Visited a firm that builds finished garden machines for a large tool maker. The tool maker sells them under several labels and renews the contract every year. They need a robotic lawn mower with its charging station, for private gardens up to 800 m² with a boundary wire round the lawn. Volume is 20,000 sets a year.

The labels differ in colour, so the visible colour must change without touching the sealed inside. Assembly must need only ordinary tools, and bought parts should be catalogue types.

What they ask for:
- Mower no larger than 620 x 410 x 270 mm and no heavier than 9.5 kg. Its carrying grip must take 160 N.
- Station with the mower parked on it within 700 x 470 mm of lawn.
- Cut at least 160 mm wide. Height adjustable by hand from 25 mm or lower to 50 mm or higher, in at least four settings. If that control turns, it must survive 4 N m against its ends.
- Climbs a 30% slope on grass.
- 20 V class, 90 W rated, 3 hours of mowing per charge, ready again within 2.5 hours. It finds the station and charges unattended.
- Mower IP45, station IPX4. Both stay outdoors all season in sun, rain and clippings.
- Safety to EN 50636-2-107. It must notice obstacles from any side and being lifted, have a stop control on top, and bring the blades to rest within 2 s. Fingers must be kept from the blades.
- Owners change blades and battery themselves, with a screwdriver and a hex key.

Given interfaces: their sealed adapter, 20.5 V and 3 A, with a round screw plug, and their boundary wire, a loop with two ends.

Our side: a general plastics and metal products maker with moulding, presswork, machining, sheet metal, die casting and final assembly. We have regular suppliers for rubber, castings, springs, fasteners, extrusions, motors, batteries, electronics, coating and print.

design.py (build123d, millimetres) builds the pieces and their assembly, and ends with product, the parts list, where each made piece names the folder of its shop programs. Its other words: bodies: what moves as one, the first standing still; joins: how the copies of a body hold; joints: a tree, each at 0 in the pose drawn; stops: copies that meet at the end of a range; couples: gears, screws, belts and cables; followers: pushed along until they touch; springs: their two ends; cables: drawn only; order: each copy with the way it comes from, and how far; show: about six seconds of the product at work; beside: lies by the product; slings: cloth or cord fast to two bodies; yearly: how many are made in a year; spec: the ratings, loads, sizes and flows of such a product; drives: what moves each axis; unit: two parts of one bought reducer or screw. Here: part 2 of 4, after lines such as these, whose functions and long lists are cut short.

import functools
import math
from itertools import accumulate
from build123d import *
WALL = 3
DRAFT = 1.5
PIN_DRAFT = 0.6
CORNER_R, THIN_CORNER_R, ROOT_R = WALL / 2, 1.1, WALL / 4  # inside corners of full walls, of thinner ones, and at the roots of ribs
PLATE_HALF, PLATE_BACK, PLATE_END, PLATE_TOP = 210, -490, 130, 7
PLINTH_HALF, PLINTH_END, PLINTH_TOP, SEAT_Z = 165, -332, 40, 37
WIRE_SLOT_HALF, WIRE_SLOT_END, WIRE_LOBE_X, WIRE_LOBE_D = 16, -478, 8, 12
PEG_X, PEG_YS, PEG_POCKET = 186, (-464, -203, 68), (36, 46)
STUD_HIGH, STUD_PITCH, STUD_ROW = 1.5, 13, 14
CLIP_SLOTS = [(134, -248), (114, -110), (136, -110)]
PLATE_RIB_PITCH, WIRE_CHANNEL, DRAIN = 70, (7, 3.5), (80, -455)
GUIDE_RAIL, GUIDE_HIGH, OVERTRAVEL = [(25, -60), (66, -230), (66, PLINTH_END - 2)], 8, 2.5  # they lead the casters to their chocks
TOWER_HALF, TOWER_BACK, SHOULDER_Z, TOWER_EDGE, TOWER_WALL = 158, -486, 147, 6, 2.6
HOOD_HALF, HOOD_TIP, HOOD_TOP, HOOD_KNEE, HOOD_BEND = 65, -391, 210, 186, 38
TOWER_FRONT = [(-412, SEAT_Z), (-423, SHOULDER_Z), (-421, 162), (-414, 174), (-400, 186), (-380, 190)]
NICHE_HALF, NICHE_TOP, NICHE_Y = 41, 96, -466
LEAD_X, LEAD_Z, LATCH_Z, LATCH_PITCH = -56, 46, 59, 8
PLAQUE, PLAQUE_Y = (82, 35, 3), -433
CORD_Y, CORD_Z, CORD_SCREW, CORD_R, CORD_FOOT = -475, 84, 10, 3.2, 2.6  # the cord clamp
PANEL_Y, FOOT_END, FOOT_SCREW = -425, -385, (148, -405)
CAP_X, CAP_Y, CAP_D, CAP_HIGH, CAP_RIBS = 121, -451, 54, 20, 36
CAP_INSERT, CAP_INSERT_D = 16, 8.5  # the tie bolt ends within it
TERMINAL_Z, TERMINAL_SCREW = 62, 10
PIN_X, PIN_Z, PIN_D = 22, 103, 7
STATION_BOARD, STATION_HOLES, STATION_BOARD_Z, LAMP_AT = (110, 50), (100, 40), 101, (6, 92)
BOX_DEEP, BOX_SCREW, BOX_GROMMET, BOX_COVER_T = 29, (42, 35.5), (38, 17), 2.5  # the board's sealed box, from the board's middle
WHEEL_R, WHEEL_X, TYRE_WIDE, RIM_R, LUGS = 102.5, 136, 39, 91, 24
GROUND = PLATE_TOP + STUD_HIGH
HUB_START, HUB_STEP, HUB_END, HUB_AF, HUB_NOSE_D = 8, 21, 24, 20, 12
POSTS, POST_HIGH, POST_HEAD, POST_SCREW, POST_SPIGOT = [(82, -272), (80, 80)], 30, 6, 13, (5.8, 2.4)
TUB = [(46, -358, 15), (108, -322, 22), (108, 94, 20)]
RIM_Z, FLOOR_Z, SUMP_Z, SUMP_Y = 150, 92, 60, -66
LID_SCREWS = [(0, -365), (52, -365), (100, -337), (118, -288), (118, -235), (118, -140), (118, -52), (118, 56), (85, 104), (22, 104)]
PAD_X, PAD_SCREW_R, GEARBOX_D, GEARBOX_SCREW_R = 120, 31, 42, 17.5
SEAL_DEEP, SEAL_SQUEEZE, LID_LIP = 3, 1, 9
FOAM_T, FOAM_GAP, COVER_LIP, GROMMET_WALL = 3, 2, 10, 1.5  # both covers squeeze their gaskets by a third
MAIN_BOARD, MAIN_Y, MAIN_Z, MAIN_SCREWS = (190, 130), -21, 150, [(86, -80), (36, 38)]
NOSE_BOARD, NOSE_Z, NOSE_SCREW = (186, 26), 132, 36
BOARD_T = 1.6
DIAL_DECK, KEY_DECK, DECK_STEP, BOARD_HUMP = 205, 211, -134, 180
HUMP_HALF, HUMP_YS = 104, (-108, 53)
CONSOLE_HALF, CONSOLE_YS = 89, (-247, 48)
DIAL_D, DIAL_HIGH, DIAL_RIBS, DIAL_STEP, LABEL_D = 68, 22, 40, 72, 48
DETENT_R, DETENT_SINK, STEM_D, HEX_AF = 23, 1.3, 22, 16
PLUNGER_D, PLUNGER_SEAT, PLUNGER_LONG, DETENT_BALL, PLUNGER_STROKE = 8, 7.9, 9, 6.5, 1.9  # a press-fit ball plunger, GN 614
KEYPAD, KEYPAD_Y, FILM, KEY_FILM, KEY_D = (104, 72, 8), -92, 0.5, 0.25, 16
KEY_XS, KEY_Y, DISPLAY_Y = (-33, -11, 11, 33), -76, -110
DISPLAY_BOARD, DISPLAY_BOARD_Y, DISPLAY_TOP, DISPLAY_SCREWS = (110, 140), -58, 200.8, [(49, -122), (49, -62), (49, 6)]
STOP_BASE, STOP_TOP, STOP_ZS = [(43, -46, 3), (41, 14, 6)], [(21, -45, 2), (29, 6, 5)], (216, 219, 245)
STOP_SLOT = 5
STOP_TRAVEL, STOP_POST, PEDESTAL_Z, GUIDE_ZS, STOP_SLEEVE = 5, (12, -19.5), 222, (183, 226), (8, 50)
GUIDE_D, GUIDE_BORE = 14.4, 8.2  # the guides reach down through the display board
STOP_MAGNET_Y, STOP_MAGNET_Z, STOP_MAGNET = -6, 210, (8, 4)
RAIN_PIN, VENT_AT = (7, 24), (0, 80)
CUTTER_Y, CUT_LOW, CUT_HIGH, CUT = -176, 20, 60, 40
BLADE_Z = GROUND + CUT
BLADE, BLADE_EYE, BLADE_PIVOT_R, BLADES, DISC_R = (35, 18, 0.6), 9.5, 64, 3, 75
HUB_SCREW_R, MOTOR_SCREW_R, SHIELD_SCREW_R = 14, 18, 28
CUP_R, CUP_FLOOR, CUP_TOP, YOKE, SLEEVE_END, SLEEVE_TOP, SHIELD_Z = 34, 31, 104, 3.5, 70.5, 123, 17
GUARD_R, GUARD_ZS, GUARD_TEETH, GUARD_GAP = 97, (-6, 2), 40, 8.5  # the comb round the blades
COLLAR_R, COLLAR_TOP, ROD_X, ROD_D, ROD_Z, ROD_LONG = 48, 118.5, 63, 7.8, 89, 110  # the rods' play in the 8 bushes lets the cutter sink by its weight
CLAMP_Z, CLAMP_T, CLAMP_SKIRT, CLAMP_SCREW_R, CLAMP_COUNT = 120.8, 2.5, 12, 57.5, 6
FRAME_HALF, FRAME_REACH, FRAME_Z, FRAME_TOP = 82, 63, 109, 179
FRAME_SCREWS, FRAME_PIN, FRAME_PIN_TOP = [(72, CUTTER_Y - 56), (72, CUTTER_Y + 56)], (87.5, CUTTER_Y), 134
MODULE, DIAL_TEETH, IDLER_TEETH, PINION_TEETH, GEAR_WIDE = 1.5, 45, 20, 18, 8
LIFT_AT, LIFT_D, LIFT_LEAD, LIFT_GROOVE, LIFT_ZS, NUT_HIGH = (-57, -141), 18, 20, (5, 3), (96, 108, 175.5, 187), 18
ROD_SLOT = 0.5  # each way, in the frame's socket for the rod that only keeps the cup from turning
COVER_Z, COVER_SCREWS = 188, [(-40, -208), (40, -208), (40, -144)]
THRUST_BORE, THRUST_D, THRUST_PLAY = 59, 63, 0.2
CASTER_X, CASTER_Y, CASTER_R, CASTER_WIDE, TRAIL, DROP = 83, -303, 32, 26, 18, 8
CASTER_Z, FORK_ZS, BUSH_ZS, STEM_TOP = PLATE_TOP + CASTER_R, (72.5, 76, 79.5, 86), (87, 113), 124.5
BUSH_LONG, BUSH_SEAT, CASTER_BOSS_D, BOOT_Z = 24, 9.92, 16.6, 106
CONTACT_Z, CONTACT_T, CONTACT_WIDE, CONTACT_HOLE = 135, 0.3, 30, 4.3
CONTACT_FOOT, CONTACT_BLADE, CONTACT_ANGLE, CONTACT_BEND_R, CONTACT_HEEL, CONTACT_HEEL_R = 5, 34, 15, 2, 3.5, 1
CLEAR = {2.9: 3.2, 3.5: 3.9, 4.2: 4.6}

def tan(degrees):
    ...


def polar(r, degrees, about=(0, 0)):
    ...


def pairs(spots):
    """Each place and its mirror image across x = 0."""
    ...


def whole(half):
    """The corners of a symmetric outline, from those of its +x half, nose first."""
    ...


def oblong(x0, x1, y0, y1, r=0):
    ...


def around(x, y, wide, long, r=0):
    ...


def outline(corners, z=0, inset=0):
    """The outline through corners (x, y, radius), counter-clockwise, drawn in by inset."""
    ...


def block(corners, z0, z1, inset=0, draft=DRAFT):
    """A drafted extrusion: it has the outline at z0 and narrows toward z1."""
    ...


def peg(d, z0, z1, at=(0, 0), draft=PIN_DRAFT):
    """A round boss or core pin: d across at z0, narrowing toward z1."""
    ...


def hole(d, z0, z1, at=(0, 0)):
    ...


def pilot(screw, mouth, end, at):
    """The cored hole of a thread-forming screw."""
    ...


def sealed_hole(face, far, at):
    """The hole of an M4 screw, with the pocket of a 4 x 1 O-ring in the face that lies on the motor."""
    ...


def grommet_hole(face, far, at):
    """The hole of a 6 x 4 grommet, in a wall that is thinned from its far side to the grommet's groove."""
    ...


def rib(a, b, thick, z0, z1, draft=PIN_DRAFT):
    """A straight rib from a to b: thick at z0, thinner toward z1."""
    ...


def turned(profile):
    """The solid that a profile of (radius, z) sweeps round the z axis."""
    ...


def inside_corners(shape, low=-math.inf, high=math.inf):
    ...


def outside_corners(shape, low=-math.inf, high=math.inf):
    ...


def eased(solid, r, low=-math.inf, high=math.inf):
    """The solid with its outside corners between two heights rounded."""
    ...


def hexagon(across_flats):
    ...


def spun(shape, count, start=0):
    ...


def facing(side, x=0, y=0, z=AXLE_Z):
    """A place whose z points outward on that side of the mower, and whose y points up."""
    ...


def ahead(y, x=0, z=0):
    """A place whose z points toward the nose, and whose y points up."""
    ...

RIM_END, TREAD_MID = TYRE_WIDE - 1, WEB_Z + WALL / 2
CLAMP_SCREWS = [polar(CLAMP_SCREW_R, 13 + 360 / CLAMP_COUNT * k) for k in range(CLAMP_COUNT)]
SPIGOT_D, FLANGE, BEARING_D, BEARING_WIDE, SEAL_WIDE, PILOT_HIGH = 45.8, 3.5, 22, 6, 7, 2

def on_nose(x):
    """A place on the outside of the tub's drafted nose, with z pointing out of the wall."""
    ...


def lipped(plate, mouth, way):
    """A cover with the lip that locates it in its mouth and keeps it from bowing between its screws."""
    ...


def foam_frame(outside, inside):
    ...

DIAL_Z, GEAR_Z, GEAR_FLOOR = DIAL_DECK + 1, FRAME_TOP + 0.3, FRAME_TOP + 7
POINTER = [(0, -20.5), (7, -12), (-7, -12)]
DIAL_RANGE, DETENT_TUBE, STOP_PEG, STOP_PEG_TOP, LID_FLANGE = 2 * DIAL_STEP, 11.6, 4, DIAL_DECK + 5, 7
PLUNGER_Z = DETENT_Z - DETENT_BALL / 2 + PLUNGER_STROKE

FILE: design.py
def make_lid(bore=GUIDE_BORE, draft=0):
    top = RIM_Z + WALL
    console = whole([(CONSOLE_HALF, CONSOLE_YS[0], 46), (CONSOLE_HALF, CONSOLE_YS[1], 20)])
    hump = oblong(-HUMP_HALF, HUMP_HALF, *HUMP_YS, 10)
    pedestal, well, well_z = oblong(-25, 25, STOP_POST[1] - 13, STOP_MAGNET_Y + 13, 6), (0, STOP_MAGNET_Y), STOP_MAGNET_Z - STOP_TRAVEL - 0.5
    dial = (0, CUTTER_Y)
    step = lambda wall: facing(1, -150, z=0) * block([(-300, DIAL_DECK - wall, 0), (DECK_STEP - 3 + wall * 0.6, DIAL_DECK - wall, 0),
                                                     (DECK_STEP + 1 + wall * 0.6, KEY_DECK + 1 - wall, 0), (-300, KEY_DECK + 1 - wall, 0)], 0, 300, draft=0)
    with BuildPart() as room:
        add(block(console, RIM_Z - 1, KEY_DECK - WALL, WALL))
        add(step(WALL), mode=Mode.SUBTRACT)
        fillet(outside_corners(room.part, KEY_DECK - WALL).sort_by(Axis.Y)[0], CORNER_R)  # the step between the decks first, then all round
        fillet(inside_corners(room.part), CORNER_R + WALL)
        fillet(outside_corners(room.part, RIM_Z), CORNER_R)
        add([eased(block(hump, RIM_Z - 1, BOARD_HUMP - WALL, WALL), CORNER_R, RIM_Z),
             eased(block(pedestal, KEY_DECK - WALL - 1, PEDESTAL_Z - WALL, WALL), CORNER_R, KEY_DECK)])
    with BuildPart() as lid:
        add(block(console, RIM_Z, KEY_DECK))
        add(step(0), mode=Mode.SUBTRACT)
        fillet(outside_corners(lid.part, KEY_DECK).sort_by(Axis.Y)[0], CORNER_R)
        fillet(inside_corners(lid.part), CORNER_R)
        fillet(outside_corners(lid.part, top), CORNER_R + WALL)
        add([block(whole(TUB), RIM_Z, top, -LID_FLANGE), eased(block(hump, RIM_Z, BOARD_HUMP), CORNER_R + WALL, top), block(pedestal, KEY_DECK - 1, PEDESTAL_Z)])
        fillet(inside_corners(lid.part), CORNER_R)
        # the lip locates the lid in the tub, and keeps it flat on the seal between its screws
        add(block(whole(TUB), RIM_Z + 1, RIM_Z - LID_LIP, WALL + 0.3, 2) - block(whole(TUB), RIM_Z + 1, RIM_Z - LID_LIP, WALL + 2.7, -PIN_DRAFT))
        fillet(inside_corners(lid.part, high=RIM_Z), ROOT_R)
        add(room.part, mode=Mode.SUBTRACT)
        feet = [(x + dx, y) for x, y in pairs(POSTS) for dx in (-POST_SCREW, POST_SCREW)]
        add([*[peg(11, RIM_Z, top, at, DRAFT) for at in pairs(LID_SCREWS)],
             *[peg(7.4, RIM_Z + 1, RIM_Z - 10, at) + peg(POST_SPIGOT[0], RIM_Z + 1, top + POST_SPIGOT[1], at) for at in feet],
             *[peg(6.4, KEY_DECK - 1, DISPLAY_TOP, at) for at in pairs(DISPLAY_SCREWS)],
             *[peg(GUIDE_D, PEDESTAL_Z - 1, end, at) for at in pairs([STOP_POST]) for end in GUIDE_ZS], peg(STOP_MAGNET[0] + 8, PEDESTAL_Z - 1, well_z - 1.5, well),
             peg(STEM_D + 7.4, DIAL_DECK - 1, DIAL_DECK + 5, dial, 1)])
        beyond = DIAL_RANGE + math.degrees(2 * math.asin((DETENT_TUBE + STOP_PEG) / 4 / DETENT_R))
        ends = [polar(DETENT_R, side * beyond - 90, dial) for side in (1, -1)]  # one bar stops the dial both ways
        add([*[peg(STOP_PEG, DIAL_DECK - 1, STOP_PEG_TOP, at) for at in ends], rib(*ends, STOP_PEG - 0.4, DIAL_DECK - 1, STOP_PEG_TOP)])
        add([*[hole(CLEAR[4.2], RIM_Z, top, at) for at in pairs(LID_SCREWS)], hole(6, RIM_Z, top, VENT_AT),
             *[pilot(3.5, top + POST_SPIGOT[1], RIM_Z - 8, at) for at in feet],
             *[pilot(2.9, DISPLAY_TOP, KEY_DECK - 1.6, at) for at in pairs(DISPLAY_SCREWS)],
             *[peg(bore, *GUIDE_ZS[::-1], at, draft) + peg(STOP_SLEEVE[0] + 2.4, GUIDE_ZS[1], GUIDE_ZS[1] - 2, at) for at in pairs([STOP_POST])],
             peg(STOP_MAGNET[0] + 4.6, PEDESTAL_Z, well_z, well),
             *[hole(3.2, KEY_DECK - WALL, KEY_DECK, at) + hole(5.3, KEY_DECK - 0.8, KEY_DECK, at) for at in pairs([RAIN_PIN])],
             hole(STEM_D + 0.4, DIAL_DECK - WALL, DIAL_DECK + 5, dial), hole(STEM_D + 3.2, DIAL_DECK + 2.4, DIAL_DECK + 5, dial),
             block(around(0, KEYPAD_Y, *KEYPAD), KEY_DECK - FILM, KEY_DECK + 1, -0.2, -2)], mode=Mode.SUBTRACT)
        add([block(around(0, DISPLAY_Y, 44, 22, 2), KEY_DECK - WALL, KEY_DECK, draft=0), *[hole(KEY_D, KEY_DECK - WALL, KEY_DECK, (x, KEY_Y)) for x in KEY_XS]],
            mode=Mode.SUBTRACT)
        dimple = DETENT_BALL / 2 * math.sqrt(2) - DETENT_BALL / 2 + DETENT_SINK  # depth of a 90 degree cone
        for angle in range(-90 - DIAL_RANGE, -89 + DIAL_RANGE, DIAL_STEP):  # a detent and an engraved tick for each cutting height
            add([peg(2 * dimple, DIAL_DECK, DIAL_DECK - DETENT_SINK - 0.3, polar(DETENT_R, angle, dial), 45),
                 rib(polar(DIAL_D / 2 + 1, angle, dial), polar(DIAL_D / 2 + 6, angle, dial), 1.8, DIAL_DECK + 0.1, DIAL_DECK - 0.5, 10)], mode=Mode.SUBTRACT)
    return lid.part


def make_keypad():
    """A smoked film: the digits shine through it, and a finger bends it onto the keys with about 7 N."""
    with BuildPart() as film:
        with BuildSketch():
            RectangleRounded(*KEYPAD)
        extrude(amount=KEY_FILM)
    return film.part


def make_dial(seat=PLUNGER_SEAT, draft=0):
    """z = 0 is the lower edge of its grip."""
    r, top, foot, neck = DIAL_D / 2, DIAL_HIGH, GEAR_FLOOR - DIAL_Z, GEAR_FLOOR + 10.5 - DIAL_Z
    detent, mouth = (0, -DETENT_R), PLUNGER_Z + 1 - DIAL_Z
    with BuildPart() as dial:
        add(turned([(0, neck), (STEM_D / 2 - 0.6, neck), (STEM_D / 2 - 0.13, neck + 1.5), (STEM_D / 2 + 0.02, 4.4), (STEM_D / 2 + 1.2, 4.4),
                    (STEM_D / 2 + 1.4, top - WALL), (r - 4, top - WALL), (r - 3.5, 0), (r - 1, 0), (r - 1.4, top - 1.2), (r - 2.6, top),
                    (LABEL_D / 2 + 0.3, top), (LABEL_D / 2 + 0.2, top - FILM), (0, top - FILM)]))
        fillet(inside_corners(dial.part, top - WALL, top - WALL), CORNER_R)
        add(spun(block(around(r - 1.2, 0, 2.4, 3, 0.9), 0, top - 1.4, draft=0.8), DIAL_RIBS))
        add([block(hexagon(HEX_AF), neck + 1, foot, draft=PIN_DRAFT), peg(DETENT_TUBE, mouth, top - 1, detent, -PIN_DRAFT)])
        add([rib(detent, polar(r - 2.8, side * 17 - 90), 1.6, top - 1, mouth, 0.5) for side in (1, -1)])  # brace the detent's tube against the stops
        add([eased(turned([(0, foot + 2.5), (5, foot + 2.5), (5.2, neck + 2.5), (STEM_D / 2 - 2.6, neck + 2.5), (STEM_D / 2 - 2, top), (0, top)]), ROOT_R, high=0),
             hole(CLEAR[4.2], foot, foot + 3), peg(seat, mouth, mouth + PLUNGER_LONG - 0.5, detent, draft), peg(PLUNGER_D + 0.3, mouth, mouth + 0.6, detent, 30),
             peg(PLUNGER_D - 0.5, mouth, top - WALL, detent)], mode=Mode.SUBTRACT)
    return dial.part


def make_dial_label():
    with BuildPart() as label:
        with BuildSketch():
            Circle(LABEL_D / 2)
            Polygon(*POINTER, align=None, mode=Mode.SUBTRACT)
        extrude(amount=FILM)
    return label.part


def stop_grooves():
    """The deep slots between the fins on the stop button's front, and the shallow ones beside them."""
    low, knee, top = STOP_ZS
    tops = [(5.4 * k, top - 2.5, STOP_SLOT) for k in range(-3, 4)] + pairs([(25.5, top - 11, 1.6), (30.7, top - 17, 1.6), (35.9, top - 23, 1.6)])
    return [ahead(STOP_BASE[0][1] + deep) * eased(block(oblong(x - 1.6, x + 1.6, low + 1.5, z), 0, deep + 1, draft=-2), ROOT_R, high=deep) for x, z, deep in tops]


def make_stop_button():
    low, knee, top = STOP_ZS
    wall = 2.5
    rooms = [[(x, y + 0.8, r + 2) if y < -20 else (x, y, r) for x, y, r in half] for half in (STOP_BASE, STOP_TOP)]
    front, magnet, boss_z = STOP_BASE[0][1], (0, STOP_MAGNET_Y), GUIDE_ZS[0] + STOP_SLEEVE[1]
    with BuildPart() as room:
        add(Solid.make_loft([outline(whole(rooms[0]), low - 1, wall - 0.2), outline(whole(rooms[0]), knee - 1, wall),
                             outline(whole(rooms[1]), top - wall, wall - 0.4)], ruled=True))
        fillet(outside_corners(room.part, top - wall), THIN_CORNER_R)
    with BuildPart() as button:
        add(Solid.make_loft([outline(whole(STOP_BASE), low), outline(whole(STOP_BASE), knee, 0.15), outline(whole(STOP_TOP), top - 1.2),
                             outline(whole(STOP_TOP), top, 1.2)], ruled=True))
        add(room.part, mode=Mode.SUBTRACT)
        add([*[peg(8.4, boss_z, top - 1, at, -PIN_DRAFT) for at in pairs([STOP_POST])],
             peg(STOP_MAGNET[0] + 3, STOP_MAGNET_Z, top - 1, magnet, -PIN_DRAFT)])  # bosses of the guide sleeves, and magnet holder
        fillet(inside_corners(button.part, top - wall), ROOT_R)
        add(block(oblong(-19.6, 19.6, front + 2, front + STOP_SLOT + 2, 1), top - 1.5, low, draft=PIN_DRAFT))  # backs the slots
        add(block(oblong(-19, 19, STOP_TOP[0][1] + 1, STOP_TOP[0][1] + 5, 1.5), top - 0.8, top + 0.7, draft=30))  # the bead over the fins
        add([*[pilot(4.2, boss_z, top - wall, at) for at in pairs([STOP_POST])], peg(STOP_MAGNET[0] - 1, STOP_MAGNET_Z, top - wall, magnet),
             peg(STOP_MAGNET[0] + 0.2, STOP_MAGNET_Z, STOP_MAGNET_Z + STOP_MAGNET[1], magnet), *stop_grooves()], mode=Mode.SUBTRACT)
    return button.part


# ---------------------------------------------------------------- cutter

DISC_Z, HUB_ZS, HUB_FLANGE_D, HUB_NECK_D, HUB_PILOT_D, SET_SCREW_Z = 1.2, (5, 8, 13, 23), 40, 18, 14, 18
HUB_SCREWS = [polar(HUB_SCREW_R, 90 + 120 * k) for k in range(3)]
MOTOR_SCREWS = [polar(MOTOR_SCREW_R, 90 * k) for k in range(4)]
SHIELD_SCREWS = [polar(SHIELD_SCREW_R, 45 + 90 * k) for k in range(4)]
BLADE_PIVOTS = [polar(BLADE_PIVOT_R, -90 + 360 / BLADES * k) for k in range(BLADES)]
BLADE_BEVEL, BLADE_LAND, BLADE_HOLE, MOTOR_Z, MOTOR_LONG = 20, 0.1, 6.4, CUP_FLOOR + WALL, 56
BLADE_SCREW_HEAD, BLADE_SCREW_SOCKET, BLADE_SCREW_END, BLADE_CORNER = (10.5, 3.4), (3, 2.2), DISC_Z + 8, 1
INSERT_TOP, INSERT_D, INSERT_MOUTH = DISC_Z + 7.5, 6.3, 1
SLEEVE_D, SLEEVE_BUSH, CUTTER_SHAFT = 15.4, 9, 8
CUP_FOOT_R = CUP_R - (CUP_TOP - CUP_FLOOR) * tan(1)
LIFT_FROM_CUTTER = (LIFT_AT[0], LIFT_AT[1] - CUTTER_Y)


def make_blade():
    """Its pivot is the z axis; both long edges are bevelled."""
    long, wide, thick = BLADE
    bevel = (thick - BLADE_LAND) / tan(BLADE_BEVEL)
    with BuildPart() as blade:
        with BuildSketch():
            with Locations((long / 2 - BLADE_EYE, 0)):
                RectangleRounded(long, wide, BLADE_CORNER)
            Circle(BLADE_HOLE / 2, mode=Mode.SUBTRACT)
        extrude(amount=thick)
        with BuildSketch(Plane.YZ):
            Polygon((wide / 2, BLADE_LAND), (wide / 2, thick), (wide / 2 - bevel, thick), align=None)
            mirror(about=Plane.YZ)
        extrude(amount=long, both=True, mode=Mode.SUBTRACT)
    return blade.part


def blade_screw_profile(shank=4):
    """An M4 shoulder screw; z = 0 is the face of its head on which the blade lies."""
    (head, high), r = BLADE_SCREW_HEAD, shank / 2
    return [(0, -high), (4, -high), (head / 2, -high / 2), (head / 2, 0), (3, 0), (3, DISC_Z), (r, DISC_Z), (r, BLADE_SCREW_END - 0.5), (r - 0.4, BLADE_SCREW_END),
            (0, BLADE_SCREW_END)]


def make_blade_screw():
    key, deep = BLADE_SCREW_SOCKET
    with BuildPart() as screw:
        add(turned(blade_screw_profile()))
        add(block(hexagon(key), -BLADE_SCREW_HEAD[1], deep - BLADE_SCREW_HEAD[1], draft=0), mode=Mode.SUBTRACT)
    return screw.part


def make_blade_disc(seat=1):
    """The brass inserts reach through it, so that the blade screws' shoulders land on metal."""
    top, r = DISC_Z + WALL, DISC_R
    with BuildPart() as disc:
        add(turned([(HUB_PILOT_D / 2 + 0.05, HUB_ZS[0]), (22, HUB_ZS[0]), (26, DISC_Z), (r - 1, DISC_Z), (r, DISC_Z + 1), (r - 0.2, top + 4), (r - 2.2, top + 4),
                    (r - 2.4, top), (27.3, top), (23.3, HUB_ZS[1]), (HUB_PILOT_D / 2 + 0.05, HUB_ZS[1])]))
        add([*[peg(INSERT_D + 6, top - 1, INSERT_TOP, at, 1) for at in BLADE_PIVOTS], *spun(rib((24.5, 0), (r - 1.5, 0), 2, top - 1, top + 3), 2 * BLADES, 0)])
        add([*[hole(INSERT_D * seat, DISC_Z, INSERT_TOP, (x * seat, y * seat)) for x, y in BLADE_PIVOTS],
             *[hole(4.5, HUB_ZS[0], HUB_ZS[1], at) for at in HUB_SCREWS]], mode=Mode.SUBTRACT)
    return disc.part


def make_cutter_hub():
    low, seat, flange, top = HUB_ZS
    with BuildPart() as hub:
        with BuildSketch(Plane.XZ):
            Polygon((CUTTER_SHAFT / 2, low), (HUB_PILOT_D / 2 - 0.5, low), (HUB_PILOT_D / 2, low + 0.5), (HUB_PILOT_D / 2, seat), (HUB_FLANGE_D / 2, seat),
                    (HUB_FLANGE_D / 2, flange - 0.5), (HUB_FLANGE_D / 2 - 0.5, flange), (HUB_NECK_D / 2, flange), (HUB_NECK_D / 2, top - 0.5),
                    (HUB_NECK_D / 2 - 0.5, top), (CUTTER_SHAFT / 2 + 0.3, top), (CUTTER_SHAFT / 2, top - 0.3), align=None)
        revolve(axis=Axis.Z)
        add([*[hole(4, seat, flange, at) for at in HUB_SCREWS], facing(1, z=SET_SCREW_Z) * hole(4, 0, HUB_NECK_D)], mode=Mode.SUBTRACT)
    return hub.part


def make_cutter_shield():
    """Its rim ends in a comb that reaches below the blades: grass passes it, and a finger doesn't."""
    z, r, (tip, root) = SHIELD_Z, GUARD_R, GUARD_ZS
    with BuildPart() as shield:
        add(turned([(22, z), (35, z), (42, z - 4.5), (r - 9, z - 4.5), (r - 4, z - 8), (r - 2.7, root), (r - 2.5, tip), (r - 0.2, tip), (r, root),
                    (r - 1.7, z - 6.5), (r - 8, z - 2), (42.8, z - 2), (35.8, z + 2.5), (22, z + 2.5)]))
        fillet(inside_corners(shield.part), CORNER_R)
        fillet(outside_corners(shield.part, root + 1).filter_by(lambda edge: edge.radius > 30), CORNER_R + 2.5)
        gap = facing(1, r - 5, z=0) * block(whole([(GUARD_GAP / 2 + 0.5, tip - 1, 0), (GUARD_GAP / 2, root, CORNER_R)]), 0, 10, draft=0)
        add(spun(gap, GUARD_TEETH, 180 / GUARD_TEETH), mode=Mode.SUBTRACT)
        add([hole(CLEAR[3.5], z, z + 2.5, at) for at in SHIELD_SCREWS], mode=Mode.SUBTRACT)
    return shield.part


def lead_gap():
    """The notch by which the motor's lead leaves the cup."""
    return block(oblong(-5, 5, CUP_R - 6, CUP_R + 14), CUP_TOP, CUP_TOP - 13, draft=3)


def make_motor_cup():
    """Two plain bushes guide it on the rod beside the lift screw; the other rod has play, and only keeps it from turning."""
    yoke_z, rods = CUP_TOP - YOKE, pairs([(ROD_X, 0)])
    steady, guide = rods
    x, y = LIFT_FROM_CUTTER
    yoke = [(ROD_X + 10, -9, 7), (ROD_X + 10, 9, 7), (22, 41, 20), (x + 9, y + 12.5, 10), (x - 13, y + 12.5, 12), (-ROD_X - 10, -9, 7), (-22, -41, 20), (22, -41, 20)]
    with BuildPart() as cup:
        add(block(yoke, CUP_TOP, yoke_z))
        add([turned([(0, CUP_TOP), (CUP_R, CUP_TOP), (CUP_FOOT_R, CUP_FLOOR + 1.2), (CUP_FOOT_R - 1, CUP_FLOOR), (0, CUP_FLOOR)]), peg(27, CUP_FLOOR + 1, HUB_ZS[3] + 0.5),
             *[peg(SLEEVE_D, CUP_TOP, end, at) for at in rods for end in (SLEEVE_END, SLEEVE_TOP)]])
        fillet(inside_corners(cup.part, high=CUP_FLOOR), ROOT_R)
        fillet(inside_corners(cup.part), CORNER_R)
        add([rib((-ROD_X + 3, dy), (ROD_X - 3, dy), 2.2, CUP_TOP - 1, yoke_z - 5) for dy in (-3.5, 3.5)])
        fillet(inside_corners(cup.part, yoke_z - 4), ROOT_R)
        add([*[peg(7.4, CUP_FLOOR + 1, SHIELD_Z + 2.5, at) for at in SHIELD_SCREWS],
             *[rib((x + dx, y - 17), (x + dx, y - 12.6), 2.8, yoke_z + 1, yoke_z - 4, 5) for dx in (-3.4, 3.4)]])  # these clock the nut until the frame is on
        add([eased(peg(2 * (CUP_R - WALL), CUP_TOP, MOTOR_Z, draft=1), CORNER_R, high=MOTOR_Z), peg(BEARING_D + 0.02, MOTOR_Z, MOTOR_Z - PILOT_HIGH - SEAL_WIDE),
             peg(BEARING_D + 0.3, MOTOR_Z, MOTOR_Z - PILOT_HIGH), hole(19, 20, MOTOR_Z),
             lead_gap(), peg(LIFT_D + 1.5, CUP_TOP, yoke_z, (x, y)), peg(ROD_D + 0.5, SLEEVE_TOP, SLEEVE_END, steady, -PIN_DRAFT),
             peg(ROD_D + 0.4, SLEEVE_TOP, SLEEVE_END, guide, -PIN_DRAFT),
             *[hole(BUSH_SEAT, end, end + way * SLEEVE_BUSH, guide) for end, way in ((SLEEVE_END, 1), (SLEEVE_TOP, -1))],
             *[sealed_hole(MOTOR_Z, CUP_FLOOR, at) for at in MOTOR_SCREWS], *[pilot(3.5, SHIELD_Z + 2.5, CUP_FLOOR + 0.5, at) for at in SHIELD_SCREWS]],
            mode=Mode.SUBTRACT)
    return cup.part


CUFF_R, BELLOWS_WALL, BELLOWS_RIM = CUP_FOOT_R - 0.15, 0.85, 2.7  # the cuff is stretched over the cup
TIE_WIDE, TIE_SEAT = 3.6, (CUFF_R + BELLOWS_WALL, CUP_FLOOR + 1.6)


def bellows_line():
    """The middle of its wall, from the cuff on the cup to the flange on the tub's collar."""
    half, top = BELLOWS_WALL / 2, COLLAR_TOP - BLADE_Z + BELLOWS_WALL / 2
    folds = [(45.7 if k % 2 else 35.7, CUP_FLOOR + 9.5 + 3.6 * k) for k in range(1, 7)]
    return [(CUFF_R + half, CUP_FLOOR), (CUFF_R + half, CUP_FLOOR + 8), *folds, (COLLAR_R - half - 0.3, top - 4), (COLLAR_R - half - 0.3, top),
            (COLLAR_R + WALL - 0.3, top)]


def make_bellows():
    """As it stands at the middle cutting height; z = 0 is the blades' underside."""
    half, line = BELLOWS_WALL / 2, [Vector(r, z) for r, z in bellows_line()]
    ways = [(b - a).normalized() for a, b in zip(line, line[1:])]
    sides = [(Vector(0, 0, 1).cross(a), Vector(0, 0, 1).cross(b)) for a, b in zip(ways[:1] + ways, ways + ways[-1:])]
    mitres = [(a + b) * (half / (1 + a.dot(b))) for a, b in sides]
    with BuildPart() as bellows:
        add(turned([(p.X, p.Y) for p in [*(p + m for p, m in zip(line, mitres)), *(p - m for p, m in zip(line[::-1], mitres[::-1]))]]))
        r, z = TIE_SEAT  # a bead on each side of the tie
        add([turned([(r - 0.5, edge), (r + 1, edge), (r + 1, edge + way), (r - 0.5, edge + 1.5 * way)]) for edge, way in ((z, -1), (z + TIE_WIDE, 1))])
        r, z = COLLAR_R + WALL - 0.3, COLLAR_TOP - BLADE_Z  # the rim that the clamp ring squeezes by 0.4
        add(turned([(COLLAR_R, z), (r, z), (r, z + BELLOWS_RIM), (COLLAR_R, z + BELLOWS_RIM)]))
    return bellows.part


def make_clamp_ring():
    """It is screwed down on the tub's bosses, and squeezes the bellows' flange onto the collar; its skirt centres it there and keeps it flat."""
    inside, outside, skirt = COLLAR_R - 1, COLLAR_R + 5.7, COLLAR_R + WALL + 0.3
    with BuildPart() as clamp:
        add(turned([(inside, 0), (skirt, 0), (skirt + 0.25, -CLAMP_SKIRT), (outside - 0.3, -CLAMP_SKIRT), (outside, 0), (outside - 0.1, CLAMP_T), (inside + 0.1, CLAMP_T)]))
        add(spun(block(oblong(skirt, CLAMP_SCREW_R + 4.3, -4.3, 4.3, 4), 0, CLAMP_T), CLAMP_COUNT, bearing_to((0, 0), CLAMP_SCREWS[0])))
        add([peg(CLEAR[3.5], CLAMP_T, 0, at, -1) for at in CLAMP_SCREWS], mode=Mode.SUBTRACT)
    return clamp.part


# ---------------------------------------------------------------- height drive

def idler_place():
    first, second = MODULE * (DIAL_TEETH + IDLER_TEETH) / 2 + 0.1, MODULE * (IDLER_TEETH + PINION_TEETH) / 2 + 0.1
    x, y = LIFT_FROM_CUTTER
    span = math.hypot(x, y)
    return polar(first, math.degrees(math.atan2(y, x) - math.acos((first ** 2 + span ** 2 - second ** 2) / (2 * first * span))), (0, CUTTER_Y))


IDLER_AT = idler_place()
COVER_POSTS = [*COVER_SCREWS, IDLER_AT]
NUT_Z = BLADE_Z + CUP_TOP - YOKE - NUT_HIGH
LIFT_FLAT = 3


def frame_slot():
    """The way out for the cutter motor's lead."""
    return Pos(0, CUTTER_Y) * Rot(0, 0, 180) * ahead(-FRAME_REACH + 6) * block(whole([(8, FRAME_Z - 6, 0), (8, FRAME_TOP - 6, 6)]), 0, 50, draft=-1)


def make_height_frame():
    """A round socket takes the guide rod's end, and a slot the other rod's, so that their distance may scatter."""
    plan, wall, cutter, rods = around(0, CUTTER_Y, 2 * FRAME_HALF, 2 * FRAME_REACH, 44), 2.5, (0, CUTTER_Y), pairs([(ROD_X, CUTTER_Y)])
    (x, y), dome, rod_top = LIFT_AT, GROUND + CUT_HIGH + SLEEVE_TOP + 2.5, ROD_Z + ROD_LONG
    (steady, guide), socket = rods, ROD_D + 0.15
    with BuildPart() as room:
        inside = block(plan, FRAME_Z, FRAME_TOP - WALL, wall, 1)
        add([inside, *[peg(SLEEVE_D + 2, FRAME_TOP - WALL, dome, at, 1) for at in rods]])
        add([rib((x + dx, y + 13.3), (x + dx, y + 30), 2.8, FRAME_TOP, FRAME_Z - 1, 0.5) for dx in (-3.3, 3.3)], mode=Mode.SUBTRACT)  # keep the nut from turning
        fillet(outside_corners(room.part, FRAME_Z + 1), THIN_CORNER_R)
        add(block(around(x, y + 20, 7, 30), FRAME_Z - 1, FRAME_Z + 8, draft=8) & inside)  # leads the nut in
    with BuildPart() as frame:
        add(eased(block(plan, FRAME_Z, FRAME_TOP, draft=1), CORNER_R + wall, FRAME_TOP))
        add([*[peg(13.5, dome, rod_top + 2.2, at) for at in rods],
             *[peg(SLEEVE_D + 2 + 2 * wall, FRAME_TOP - 1, dome + wall, at, 1) for at in rods]])  # the cup's sleeves rise into these domes
        fillet(inside_corners(frame.part), CORNER_R)
        add([*[peg(d, FRAME_Z, FRAME_Z + WALL, at, DRAFT) for d, spots in ((13.6, FRAME_SCREWS), (15, [FRAME_PIN])) for at in pairs(spots)],
             *[rib(at, polar(10, bearing_to(at, cutter), at), 13, FRAME_Z, FRAME_Z + WALL, DRAFT) for at in pairs(FRAME_SCREWS)],  # tie the screws' lugs to the wall
             *[peg(7.9, FRAME_TOP - 1, COVER_Z, at) for at in COVER_POSTS]])
        add(room.part, mode=Mode.SUBTRACT)
        add([frame_slot(), hole(9.3, FRAME_TOP - WALL, FRAME_TOP, cutter), hole(8.2, FRAME_TOP - WALL, FRAME_TOP, LIFT_AT),
             peg(socket, dome, rod_top + 0.3, guide), block(around(*steady, socket + 2 * ROD_SLOT, socket, socket / 2 - 0.1), dome, rod_top + 0.3, draft=PIN_DRAFT),
             peg(ROD_D + 3, dome, dome + 1.3, guide, 50), peg(ROD_D + 3 + 2 * ROD_SLOT, dome, dome + 1.6, steady, 50),
             peg(10.4, FRAME_TOP - WALL, FRAME_TOP - WALL + 1.2, LIFT_AT, 45), *[peg(6.6, FRAME_Z, FRAME_Z + WALL, at, 9) for at in pairs([FRAME_PIN])],
             *[pilot(3.5, COVER_Z, FRAME_TOP - WALL, at) for at in COVER_POSTS],
             *[hole(CLEAR[4.2], FRAME_Z, FRAME_Z + WALL, at) for at in pairs(FRAME_SCREWS)]], mode=Mode.SUBTRACT)
    return frame.part


def make_gear_cover():
    """A ring under it bears on the rim of the dial's gear, and holds the dial down against the detent's spring."""
    face = GEAR_Z + GEAR_WIDE + THRUST_PLAY
    plan = [(47, -215, 6), (47, -137, 6), (-20, -127, 10), (-66, -130, 9), (-68, -153, 9), (-47, -160, 4), (-47, -215, 6)]
    with BuildPart() as cover:
        add(block(plan, COVER_Z, COVER_Z + 2.5))
        add(peg(30, COVER_Z + 1, COVER_Z + 5, (0, CUTTER_Y), 2))
        add(peg(THRUST_D, COVER_Z, face, (0, CUTTER_Y), DRAFT) - peg(THRUST_BORE, COVER_Z, face, (0, CUTTER_Y), -DRAFT))
        add([hole(24.3, COVER_Z, COVER_Z + 5, (0, CUTTER_Y)), *[hole(CLEAR[3.5], COVER_Z, COVER_Z + 2.5, at) for at in COVER_POSTS]], mode=Mode.SUBTRACT)
    return cover.part


def teeth(count, phase):
    """The face of a spur gear with 20 degree involute teeth and 0.15 of backlash; a tooth stands at the phase angle."""
    pitch = MODULE * count / 2
    base, root, tip = pitch * math.cos(math.radians(20)), pitch - 1.25 * MODULE, pitch + MODULE
    roll = lambda r: math.tan(a := math.acos(min(base / r, 1))) - a
    half = lambda r: math.degrees((math.pi * MODULE / 2 - 0.15) / (2 * pitch) + roll(pitch) - roll(r))
    edges, start = [], max(base, root)
    for k in range(count):
        mid = phase + 360 * k / count
        for side in (1, -1):
            edges.append(Edge.make_three_point_arc(*[polar(r, mid + side * half(r)) for r in (start, pitch, tip)]))
            edges += [Edge.make_line(polar(root, mid + side * half(root)), polar(start, mid + side * half(start)))] if root < base else []
        edges += [Edge.make_line(polar(tip, mid - half(tip)), polar(tip, mid + half(tip))),
                  Edge.make_line(polar(root, mid + half(root)), polar(root, mid + 360 / count - half(root)))]
    return Face(Wire.combine(edges)[0])


def bearing_to(a, b):
    return math.degrees(math.atan2(b[1] - a[1], b[0] - a[0]))


DIAL_PHASE = bearing_to((0, CUTTER_Y), IDLER_AT)
IDLER_PHASE = DIAL_PHASE + 180 + 180 / IDLER_TEETH
PINION_PHASE = bearing_to(LIFT_AT, IDLER_AT) + 180 / PINION_TEETH + (bearing_to(IDLER_AT, LIFT_AT) - IDLER_PHASE) * IDLER_TEETH / PINION_TEETH


def make_dial_gear():
    floor, rim = GEAR_FLOOR - GEAR_Z, MODULE * (DIAL_TEETH / 2 - 1.25) - 2.6
    with BuildPart() as gear:
        extrude(teeth(DIAL_TEETH, DIAL_PHASE), GEAR_WIDE, dir=(0, 0, 1))
        add([eased(peg(2 * rim, 0, floor - WALL, draft=2), CORNER_R, 1), peg(2 * rim, GEAR_WIDE, floor, draft=2)], mode=Mode.SUBTRACT)
        add([peg(24.1, floor - 1, floor + 10), peg(9.1, floor - 1, -9)])
        fillet(inside_corners(gear.part, floor - WALL, floor).filter_by(GeomType.CIRCLE), THIN_CORNER_R)
        add([block(hexagon(HEX_AF + 0.25), floor + 10, floor, draft=PIN_DRAFT), pilot(4.2, floor, -9, (0, 0))], mode=Mode.SUBTRACT)
    return gear.part


def make_idler_gear():
    with BuildPart() as gear:
        extrude(teeth(IDLER_TEETH, 0), GEAR_WIDE, dir=(0, 0, 1))
        add([hole(8.1, 0, GEAR_WIDE), turned([(6.6, GEAR_WIDE), (6.8, WALL), (10.4, WALL), (10.6, GEAR_WIDE)])], mode=Mode.SUBTRACT)
    return gear.part


def make_lift_pinion():
    with BuildPart() as gear:
        extrude(teeth(PINION_TEETH, PINION_PHASE), GEAR_WIDE, dir=(0, 0, 1))
        add(turned([(6.4, GEAR_WIDE), (6.6, WALL), (9, WALL), (9.2, GEAR_WIDE)]), mode=Mode.SUBTRACT)
        with BuildSketch():
            Circle(4.05)
            Rectangle(2 * LIFT_FLAT + 0.1, 10, mode=Mode.INTERSECT)
        extrude(amount=GEAR_WIDE, mode=Mode.SUBTRACT)
    return gear.part


NUT_PIN_Z, NUT_PIN_ANGLE = NUT_HIGH / 2, 270
JOURNAL_D, FLAT_Z, GROOVE_START = 8, GEAR_Z - 0.1, NUT_Z + NUT_PIN_Z + 0.3 - 2 * LIFT_LEAD

def make_lift_screw():
    """A right-hand square thread; the nut's pin rides in its groove."""
    foot, low, high, top = LIFT_ZS
    wide, deep = LIFT_GROOVE
    r, first, journal = LIFT_D / 2, GROOVE_START, JOURNAL_D / 2
    with BuildPart() as turn:
        with BuildSketch(Plane.XZ):
            with Locations((r - deep / 2 + 0.5, first)):
                Rectangle(deep + 1, wide)
        sweep(path=Edge.make_helix(LIFT_LEAD, LIFT_LEAD, r, (0, 0, first)), is_frenet=True)
    with BuildPart() as screw:
        add(turned([(0, foot), (journal, foot), (journal, low), (r, low), (r, high), (journal, high), (journal, top - 0.5), (journal - 0.5, top), (0, top)]),
            rotation=(0, 0, 90))
        for k in range(4):
            add(Pos(0, 0, k * LIFT_LEAD) * Rot(0, 0, NUT_PIN_ANGLE) * turn.part, mode=Mode.SUBTRACT)
        add([block(around(side * (LIFT_FLAT + 2), 0, 4, 10), FLAT_Z, top, draft=0) for side in (1, -1)], mode=Mode.SUBTRACT)
    return screw.part


def nut_pin_hole():
    return ahead(-LIFT_D / 2 + 1, z=NUT_PIN_Z) * hole(3.96, 0, 12)


def make_lift_nut():
    with BuildPart() as nut:
        add(peg(24, NUT_HIGH, 0))
        add([ahead(-10, z=NUT_PIN_Z) * peg(8.4, 0, 6.5, draft=1), ahead(-10) * block(oblong(-1.5, 1.5, NUT_PIN_Z + 3, NUT_HIGH - 1.2), 0, 6.5, draft=1),
             rib((0, 10), (0, 18), 3.4, NUT_HIGH, 0)])
        add([peg(LIFT_D + 0.6, NUT_HIGH, 0), nut_pin_hole()], mode=Mode.SUBTRACT)
    return nut.part


# ---------------------------------------------------------------- charging station

TOWER_PLAN = whole([(TOWER_HALF, TOWER_BACK, 26), (TOWER_HALF, FOOT_END, 0)])


def grip_studs():
    """The studs under each drive wheel, in staggered rows that leave the peg pockets free."""
    spots = [(WHEEL_X + TREAD_MID + 1 + STUD_PITCH * (i + j % 2 / 2), STUD_ROW * j) for i in range(-3, 4) for j in range(-3, 9)]
    return [(x, y) for x, y in spots if 125 < x < PLATE_HALF - 6 and (abs(x - PEG_X) > PEG_POCKET[0] / 2 + 4 or abs(y - PEG_YS[2]) > PEG_POCKET[1] / 2 + 4)]


def wire_channel():
    """It keeps the boundary wire, which the mower steers by, under the plate's centre line."""
    wide, high = WIRE_CHANNEL
    return block(oblong(-wide / 2, wide / 2, WIRE_SLOT_END - 3, PLATE_END + 3), 0, high, draft=10)


def make_station_plate():
    plan = oblong(-PLATE_HALF, PLATE_HALF, PLATE_BACK, PLATE_END, 20)
    plinth = oblong(-PLINTH_HALF, PLINTH_HALF, PLATE_BACK - 1, PLINTH_END, 33)
    slot = oblong(-WIRE_SLOT_HALF, WIRE_SLOT_HALF, PLATE_BACK - 20, WIRE_SLOT_END, 6)
    pegs, lobes = pairs([(PEG_X, y) for y in PEG_YS]), pairs([(WIRE_LOBE_X, WIRE_SLOT_END + 1)])
    low, chock = PLATE_TOP - WALL, CASTER_Y + TRAIL - CASTER_R - OVERTRAVEL
    pocket = [(PLATE_TOP + 0.2, -1.2), (PLATE_TOP - 0.6, 0.7), (WALL + 0.6, 2.6), (WALL, 4)]  # height and inset of its blended side
    with BuildPart() as room:  # the hollow underside
        add(block(plan, -1, low, WALL, 8))
        add(block(plinth, -1, PLINTH_TOP - WALL, WALL + 1))
        add(block(TOWER_PLAN, SEAT_Z - WALL, PLINTH_TOP, -WALL - 1.5, -2), mode=Mode.SUBTRACT)
        fillet(outside_corners(room.part, SEAT_Z - WALL), CORNER_R)
        add([block(slot, -2, PLINTH_TOP, -WALL, -DRAFT), *[peg(WIRE_LOBE_D + 2 * WALL, -2, PLINTH_TOP, at, -1) for at in lobes],
             *[block(around(x, y, *PEG_POCKET, 12), -2, low + 1, 1, -20) for x, y in pegs],
             *[peg(16, SEAT_Z, SEAT_Z - 9, at, 1) for at in pairs([(CAP_X, CAP_Y)])],
             *[peg(8, SEAT_Z, SEAT_Z - 14, at, 1) for at in pairs([FOOT_SCREW])]], mode=Mode.SUBTRACT)
        rows = [PLINTH_END + 22 + PLATE_RIB_PITCH * k for k in range(7)]
        add([rib((-PLATE_HALF, y), (PLATE_HALF, y), 2, low + 1, 0, 1) for y in rows], mode=Mode.SUBTRACT)
        add([rib((x, rows[0]), (x, PLATE_END), 2, low + 1, 0, 1) for x, in pairs([(25,), (CASTER_X,), (WHEEL_X + 16,)])], mode=Mode.SUBTRACT)
    with BuildPart() as rails:  # with the chocks, on the patch of the plate that they stand on
        rail = block([(x + side * 1.5, y, 1) for side in (1, -1) for x, y in GUIDE_RAIL[::-side]], PLATE_TOP - 1, PLATE_TOP + GUIDE_HIGH, draft=3)
        add(block(oblong(-CASTER_X - 10, CASTER_X + 10, PLINTH_END - 3.6, GUIDE_RAIL[0][1] + 5), PLATE_TOP - 1, PLATE_TOP, draft=0))
        add([rail, rail.mirror(Plane.YZ),
             *[rib((x, PLINTH_END - 2.5), (x, chock), 3.2, PLATE_TOP - 1, PLINTH_TOP - 1) for x, in pairs([(CASTER_X - 4,), (CASTER_X + 4,)])]])
        fillet(inside_corners(rails.part, high=PLATE_TOP), ROOT_R)
    with BuildPart() as plate:
        add(Solid.make_loft([outline(plan, 0), outline(plan, low + 0.5, 0.3), outline(plan, PLATE_TOP, 2.6)], ruled=True))
        add(Solid.make_loft([outline(plinth, 0, 1), outline(plinth, PLINTH_TOP - 0.7, 2), outline(plinth, PLINTH_TOP, 2.7)], ruled=True))
        add(block(oblong(-PLINTH_HALF - 1, PLINTH_HALF + 1, PLATE_BACK + 3, PLINTH_END + 1, 34), PLATE_TOP - 0.5, PLATE_TOP + 2.5, draft=42))  # blends its foot
        add(room.part, mode=Mode.SUBTRACT)
        add([block(TOWER_PLAN, SEAT_Z, PLINTH_TOP + 1, -0.6, -2), block(slot, -1, PLINTH_TOP + 1, draft=-DRAFT),
             *[peg(WIRE_LOBE_D, -1, PLINTH_TOP + 1, at, -1) for at in lobes],
             *[Solid.make_loft([outline(around(x, y, *PEG_POCKET, 12), z, inset) for z, inset in pocket], ruled=True) for x, y in pegs]], mode=Mode.SUBTRACT)
        add(block(oblong(-WIRE_SLOT_HALF - 2, -3, PLATE_BACK + 0.4, PLATE_BACK + 5, 2), 0, low + 1))  # the tongue that keeps the wires in their slot
        with BuildSketch():
            with Locations(*pegs):
                Rectangle(22, 4)
                Rectangle(4, 24)
                Circle(4.5)
            with Locations(*pairs(CLIP_SLOTS)):
                with GridLocations(0, 7, 1, 2):
                    Rectangle(12, 3)
        extrude(amount=PLATE_TOP, mode=Mode.SUBTRACT)
        add([peg(5, PLATE_TOP, GROUND, at, 30) for at in pairs(grip_studs())])
        for x, y in pairs([(CAP_X, CAP_Y)]):  # the tie bolts' heads sit in hexagon pockets
            add([hole(6.6, SEAT_Z - 5, SEAT_Z, (x, y)), Pos(x, y) * block(hexagon(10.2), SEAT_Z - 4, SEAT_Z - 10, draft=-0.6)], mode=Mode.SUBTRACT)
        add([pilot(3.5, SEAT_Z, SEAT_Z - 12.5, at) for at in pairs([FOOT_SCREW])], mode=Mode.SUBTRACT)
        add([wire_channel(), *[hole(5, SEAT_Z - WALL, SEAT_Z, at) for at in pairs([DRAIN])]], mode=Mode.SUBTRACT)
        add(rails.part)
    return plate.part


@functools.cache
def tower_body(wall):
    """The tower with its hood as one solid, still closed toward the mower."""
    lean, knee, front, chin = tan(DRAFT), HOOD_KNEE, HOOD_TIP - 19.5, 170
    back = lambda z: TOWER_BACK + (z - SEAT_Z) * lean
    side_view = [(back(0), 0, 0), (front, 0, 0), (front, chin, 0), (HOOD_TIP + 0.5, chin, 0), (HOOD_TIP - 0.5, HOOD_TOP, 0), (back(knee), knee, HOOD_BEND)]
    if wall:
        side_view[1:4] = [(front + wall, 0, 0), (front + wall, chin - wall, 0), (HOOD_TIP + 0.5, chin - wall, 0)]
    back_view = whole([(200, 0, 0), (200, SHOULDER_Z, 0), (HOOD_HALF, SHOULDER_Z, 14), (HOOD_HALF - 100 * lean, SHOULDER_Z + 100, 0)])
    with BuildPart() as body:
        add(block(TOWER_PLAN, SEAT_Z - bool(wall), 230, wall - lean * bool(wall)))
        add(facing(1, -200, z=0) * block(side_view, 0, 400, wall, 0), mode=Mode.INTERSECT)
        add(ahead(-300) * block(back_view, 0, 250, wall, 0), mode=Mode.INTERSECT)
        fillet([e for e in body.edges() if e.center().Y > HOOD_TIP - 5 and e.bounding_box().size.Z > 20], 18 - wall)
        brow = body.edges().filter_by(Axis.X).sort_by(Axis.Z)[-1]
        chamfer(brow, TOWER_EDGE - 0.58 * wall)  # runs on round the hood and both shoulders
    return body.part


def before_tower():
    """What lies on the mower's side of the tower's open front."""
    front = [(y, z, 0) for y, z in TOWER_FRONT]
    return facing(1, -220, z=0) * block([(front[0][0] + 1, SEAT_Z - 10, 0), (-300, SEAT_Z - 12, 0), (-300, 205, 0), *front[::-1][:-1]], 0, 440, draft=0)


def niche(wall=0):
    """The recess for the boundary wire's terminal."""
    mouth = whole([(NICHE_HALF + 1, SEAT_Z - 12, 0), (NICHE_HALF - 4, NICHE_TOP, 2)])
    floor = whole([(NICHE_HALF - 6, SEAT_Z - 10, 0), (NICHE_HALF - 10, NICHE_TOP - 14, 2)])
    return ahead(0) * Solid.make_loft([outline(floor, -NICHE_Y - wall, -wall), outline(mouth, -TOWER_BACK + 1, -wall * 1.15)], ruled=True)


def lead_notch():
    notch = whole([(4.5, SEAT_Z - 5, 0), (4.5, SEAT_Z + 15, 4.4)])
    sections = [outline(notch, z, inset) for z, inset in ((0, 0), (4.6, -0.1), (6.2, -1.5), (60, -2.5))]  # its edge is eased
    return ahead(TOWER_BACK + 6, LEAD_X) * Solid.make_loft(sections, ruled=True)


LATCH_ZS = (LATCH_Z - LATCH_PITCH / 2, LATCH_Z + LATCH_PITCH / 2)


def latch_window(side):
    """A shallow recess, pierced above and below its bar for the panel's two barbs."""
    place = facing(side, TOWER_HALF - 5, PANEL_Y - WALL - 4.5, 0)
    return place * block(around(0, LATCH_Z, 11, 2 * LATCH_PITCH), 3.6, 60, draft=-1).fuse(*[block(around(0, z, 9, LATCH_PITCH - 2), 0, 4, draft=-1) for z in LATCH_ZS])


def plaque():
    """The recess for the rating label, in the hood's sloping top."""
    front, back = HOOD_TIP - 0.5, TOWER_BACK + (HOOD_KNEE - SEAT_Z) * tan(DRAFT)
    slope = (HOOD_TOP - HOOD_KNEE) / (front - back)
    return Pos(0, PLAQUE_Y, HOOD_TOP - (front - PLAQUE_Y) * slope) * Rot(math.degrees(math.atan(slope)), 0, 0) * block(around(0, 0, *PLAQUE), -0.4, 1, draft=-30)


def make_station_tower():
    with BuildPart() as room:
        add(tower_body(TOWER_WALL))
        add(niche(TOWER_WALL), mode=Mode.SUBTRACT)
    with BuildPart() as tower:
        add(tower_body(0))
        add([peg(CAP_D - 8, SHOULDER_Z, SHOULDER_Z + 1, at, 20) for at in pairs([(CAP_X, CAP_Y)])])
        add(room.part, mode=Mode.SUBTRACT)
        add([before_tower(), niche(), lead_notch(), latch_window(1), latch_window(-1), plaque()], mode=Mode.SUBTRACT)
        add([peg(14, SHOULDER_Z - 1, SEAT_Z, at) for at in pairs([(CAP_X, CAP_Y)])])  # the tie bolts' sleeves
        add([peg(9, SHOULDER_Z + 2, SEAT_Z - 1, at) for at in pairs([(CAP_X, CAP_Y)])], mode=Mode.SUBTRACT)
        add(terminal_holes(), mode=Mode.SUBTRACT)
    return tower.part


def terminal_holes():
    sizes = {-TERMINAL_SCREW: CLEAR[2.9], 0: 7, TERMINAL_SCREW: CLEAR[2.9]}
    return [ahead(NICHE_Y + TOWER_WALL, x, TERMINAL_Z) * hole(d, -0.5, TOWER_WALL + 1) for x, d in sizes.items()]


def make_station_cap(seat=1):
    r, top = CAP_D / 2, CAP_HIGH
    with BuildPart() as cap:
        add(turned([(0, 0), (7, 0), (7.2, top - 2.5), (r - 3.8, top - 2.5), (r - 3.2, 0.5), (r - 0.6, 0.5), (r - 1, top - 0.6), (r - 1.6, top), (0, top)]))
        add(spun(block(around(r - 1, 0, 2, 3.2, 0.6), 0.5, top - 0.8, draft=0.8), CAP_RIBS))
        add([hole(CAP_INSERT_D * seat, 0, CAP_INSERT * seat), peg(6 * seat, CAP_INSERT * seat, top - 2.5)], mode=Mode.SUBTRACT)  # round a moulded-in brass insert
    return cap.part


STATION_POSTS = [(sx * STATION_HOLES[0] / 2, sz * STATION_HOLES[1] / 2) for sx in (1, -1) for sz in (1, -1)]
PANEL_BACK, STATION_POST_LONG = PANEL_Y - WALL, 12.5
BOX = (STATION_BOARD[0] + 4, STATION_BOARD[1] + 4, 5)  # its inside: width, height, corner radius
BOX_GASKET = (BOX[0] + 8, BOX[1] + 8, BOX[2] + 4)
BOX_SCREWS, BOX_GROMMETS = pairs([BOX_SCREW, (BOX_SCREW[0], -BOX_SCREW[1])]), pairs([BOX_GROMMET])
BOX_COVER_Y, CORD_BOSS = PANEL_BACK - BOX_DEEP - FOAM_GAP, (LEAD_X + CORD_SCREW, CORD_Z - STATION_BOARD_Z)


def foot_top(y):
    return PLINTH_TOP - (y - FOOT_SCREW[1]) * tan(PIN_DRAFT)


def foot_holes():
    return [hole(CLEAR[3.5], SEAT_Z, PLINTH_TOP + 1, at) for at in pairs([FOOT_SCREW])]


def make_station_panel():
    """Closes the tower toward the mower. The box on its back houses the board and the pins' tails, and stiffens it there."""
    edge, inside = TOWER_HALF - TOWER_WALL - 0.3 - (LATCH_Z - SEAT_Z) * tan(DRAFT), around(0, 0, *BOX)
    back, half = ahead(PANEL_BACK, 0, STATION_BOARD_Z), LATCH_PITCH / 2 - 1.4
    barbs = [ahead(0) * Solid.make_loft([outline(oblong(edge - 2.6, edge + 1, z - half, z + half), -PANEL_BACK),
                                         outline(oblong(edge - 2.4, edge - 0.4, z - half + 0.2, z + half - 0.2), -PANEL_BACK + 8)], ruled=True) for z in LATCH_ZS]
    with BuildPart() as panel:
        extrude(section(tower_body(TOWER_WALL + 0.3), Plane.XZ.offset(-PANEL_BACK), mode=Mode.PRIVATE).face(), WALL, dir=(0, 1, 0))
        add(block(around(0, PANEL_Y, 400, 20), 0, SEAT_Z, draft=0), mode=Mode.SUBTRACT)
        foot = Solid.make_loft([outline(oblong(-x, x, SEAT_Z, foot_top(y)), -y) for x, y in ((edge, PANEL_BACK + 1), (edge - 1, FOOT_END))], ruled=True)
        add([ahead(0) * foot, *barbs, *[barb.mirror(Plane.YZ) for barb in barbs],
             back * (block(inside, -1, BOX_DEEP, -2.6, PIN_DRAFT) - block(inside, -1, BOX_DEEP, 0, -PIN_DRAFT)),
             *[back * peg(6.4, -1, STATION_POST_LONG, at) for at in STATION_POSTS], *[back * peg(8.8, -1, BOX_DEEP + FOAM_GAP, at) for at in BOX_SCREWS],
             *[ahead(PANEL_BACK + 1) * rib((x, SEAT_Z + 4), (x, SHOULDER_Z - 10), 1.8, 0, 7) for x in (-110, -70, 70, 110)],
             *[back * rib((side * (BOX[0] / 2 + 1), 0), (side * 140, 0), 1.8, -1, 6) for side in (1, -1)]])
        add([*foot_holes(), ahead(PANEL_Y, *LAMP_AT) * hole(2.93, 0, WALL),
             *[ahead(PANEL_Y, x, PIN_Z) * (hole(5.2, 0, WALL) + hole(7.6, 0, 0.75)) for x in (PIN_X, -PIN_X)],
             *[back * pilot(2.9, STATION_POST_LONG, -1, at) for at in STATION_POSTS],
             *[back * pilot(4.2, BOX_DEEP + FOAM_GAP, 0, at) for at in BOX_SCREWS]], mode=Mode.SUBTRACT)
    return panel.part


def make_box_cover():
    """z = 0 is its inner face."""
    boss_z = BOX_COVER_Y - CORD_Y - CORD_R
    with BuildPart() as cover:
        add(lipped(block(around(0, 0, *BOX_GASKET), 0, BOX_COVER_T, -0.5), around(0, 0, *BOX), -1))
        add(peg(7.6, 1, boss_z, CORD_BOSS))
        fillet(inside_corners(cover.part), THIN_CORNER_R)
        add([peg(12, 0, BOX_COVER_T, at, DRAFT) for at in BOX_SCREWS])
        add([pilot(3.5, boss_z, BOX_COVER_T - 0.5, CORD_BOSS), *[hole(CLEAR[4.2], 0, BOX_COVER_T, at) for at in BOX_SCREWS],
             *[grommet_hole(0, BOX_COVER_T, at) for at in BOX_GROMMETS]], mode=Mode.SUBTRACT)
    return cover.part


def make_box_gasket():
    return foam_frame(BOX_GASKET, BOX)


def pin_reach():
    """How far a charging pin stands out from the panel: its round tip meets the contact's blade."""
    face = on_nose(PIN_X) * Pos(0, -CONTACT_FOOT, CONTACT_T + CONTACT_BEND_R) * Rot(-CONTACT_ANGLE, 0, 0) * Pos(0, 0, PIN_D / 2 - CONTACT_BEND_R)
    spot, normal = face.position, Plane(face).z_dir
    return round(spot.Y - normal.Z * (PIN_Z - spot.Z) / normal.Y + PIN_D / 2 - PANEL_Y, 1)


PIN_TAIL, PIN_COLLAR = 13, (12, 3)


def make_charge_pin():
    """z = 0 is the collar's seat on the panel; the M5 tail points to -z."""
    r, tip = PIN_D / 2, pin_reach()
    with BuildPart() as pin:
        with BuildSketch(Plane.XZ):
            with BuildLine():
                Polyline((0, tip), (0, -PIN_TAIL), (2, -PIN_TAIL), (2.5, 0.5 - PIN_TAIL), (2.5, 0), (PIN_COLLAR[0] / 2, 0), (PIN_COLLAR[0] / 2, PIN_COLLAR[1]),
                         (r, PIN_COLLAR[1]), (r, tip - r))
                RadiusArc((r, tip - r), (0, tip), -r)
            make_face()
        revolve(axis=Axis.Z)
    return pin.part


# ---------------------------------------------------------------- circuit boards, bare

MAIN_HOLES = [(x, y - MAIN_Y) for x, y in pairs(MAIN_SCREWS)]
DISPLAY_HOLES = [(x, y - DISPLAY_BOARD_Y) for x, y in pairs(DISPLAY_SCREWS)]
DISPLAY_WINDOWS = [(x, y - DISPLAY_BOARD_Y, GUIDE_D + 1.6) for x, y in pairs([STOP_POST])]
NOSE_HOLES = pairs([(NOSE_SCREW, 0)])


def bare_board(size, holes, screw, windows=()):
    with BuildPart() as board:
        with BuildSketch():
            RectangleRounded(*size, 3)
            with Locations(*holes):
                Circle(CLEAR[screw] / 2, mode=Mode.SUBTRACT)
            for x, y, d in windows:
                with Locations((x, y)):
                    Circle(d / 2, mode=Mode.SUBTRACT)
        extrude(amount=BOARD_T)
    return board.part


def make_main_board():
    return bare_board(MAIN_BOARD, MAIN_HOLES, 3.5)


def make_display_board():
    return bare_board(DISPLAY_BOARD, DISPLAY_HOLES, 2.9, DISPLAY_WINDOWS)


def make_nose_board():
    return bare_board(NOSE_BOARD, NOSE_HOLES, 3.5)


def make_station_board():
    return bare_board(STATION_BOARD, STATION_POSTS, 2.9)


# ---------------------------------------------------------------- springs and bought parts

GEARBOX_LONG, WHEEL_MOTOR_LONG, WHEEL_RATIO, MOTOR_OUTLET = 48, 50, 120, 10
HUB_FROM, HUB_TO = WHEEL_X + HUB_START - PAD_X, WHEEL_X + HUB_END - PAD_X
THREAD_FROM, THREAD_TO = HUB_TO - 0.5, HUB_TO + 10.5
CASTER_SPRING = (18.5, 0.9, FORK_ZS[2], FLOOR_Z)  # outside, wire, lower end, upper end
STOP_SPRING = (14, 0.9, GUIDE_ZS[1] + 1.6, STOP_ZS[2] - 2.5)


def tube(bore, outside, z0, z1):
    with BuildPart() as part:
        add(turned([(bore / 2, z0), (outside / 2, z0), (outside / 2, z1), (bore / 2, z1)]))
    return part.part


def make_caster_spring():
    outside, wire, low, high = CASTER_SPRING
    return tube(outside - 2 * wire, outside, 0, high - low)


def make_stop_spring():
    outside, wire, low, high = STOP_SPRING
    return tube(outside - 2 * wire, outside, 0, high - low)


def pan_screw(d, long, pointed=True):
    """A pan head screw with a cross recess: thread-forming, or ISO 7045."""
    r, head, high = d / 2, (0.95 if pointed or d == 3 else 1) * d, (0.83 if pointed else 0.78) * d
    tip = (0.1 * d, 0.8 * d) if pointed else (0.39 * d, 0.12 * d)
    with BuildPart() as screw:
        add(turned([(0, -long), (tip[0], -long), (r, tip[1] - long), (r, 0), (head, 0), (head, 0.55 * high), (0.64 * head, high), (0, high)]))
        with Locations((0, 0, high)):
            Box(d, 0.2 * d, high, mode=Mode.SUBTRACT)
            Box(0.2 * d, d, high, mode=Mode.SUBTRACT)
    return screw.part


def cap_screw(d, long, head, key):
    with BuildPart() as screw:
        add(turned([(0, -long), (0.4 * d, -long), (d / 2, 0.1 * d - long), (d / 2, 0), (head / 2, 0), (head / 2, d), (0, d)]))
        add(block(hexagon(key), d / 2, d, draft=0), mode=Mode.SUBTRACT)
    return screw.part
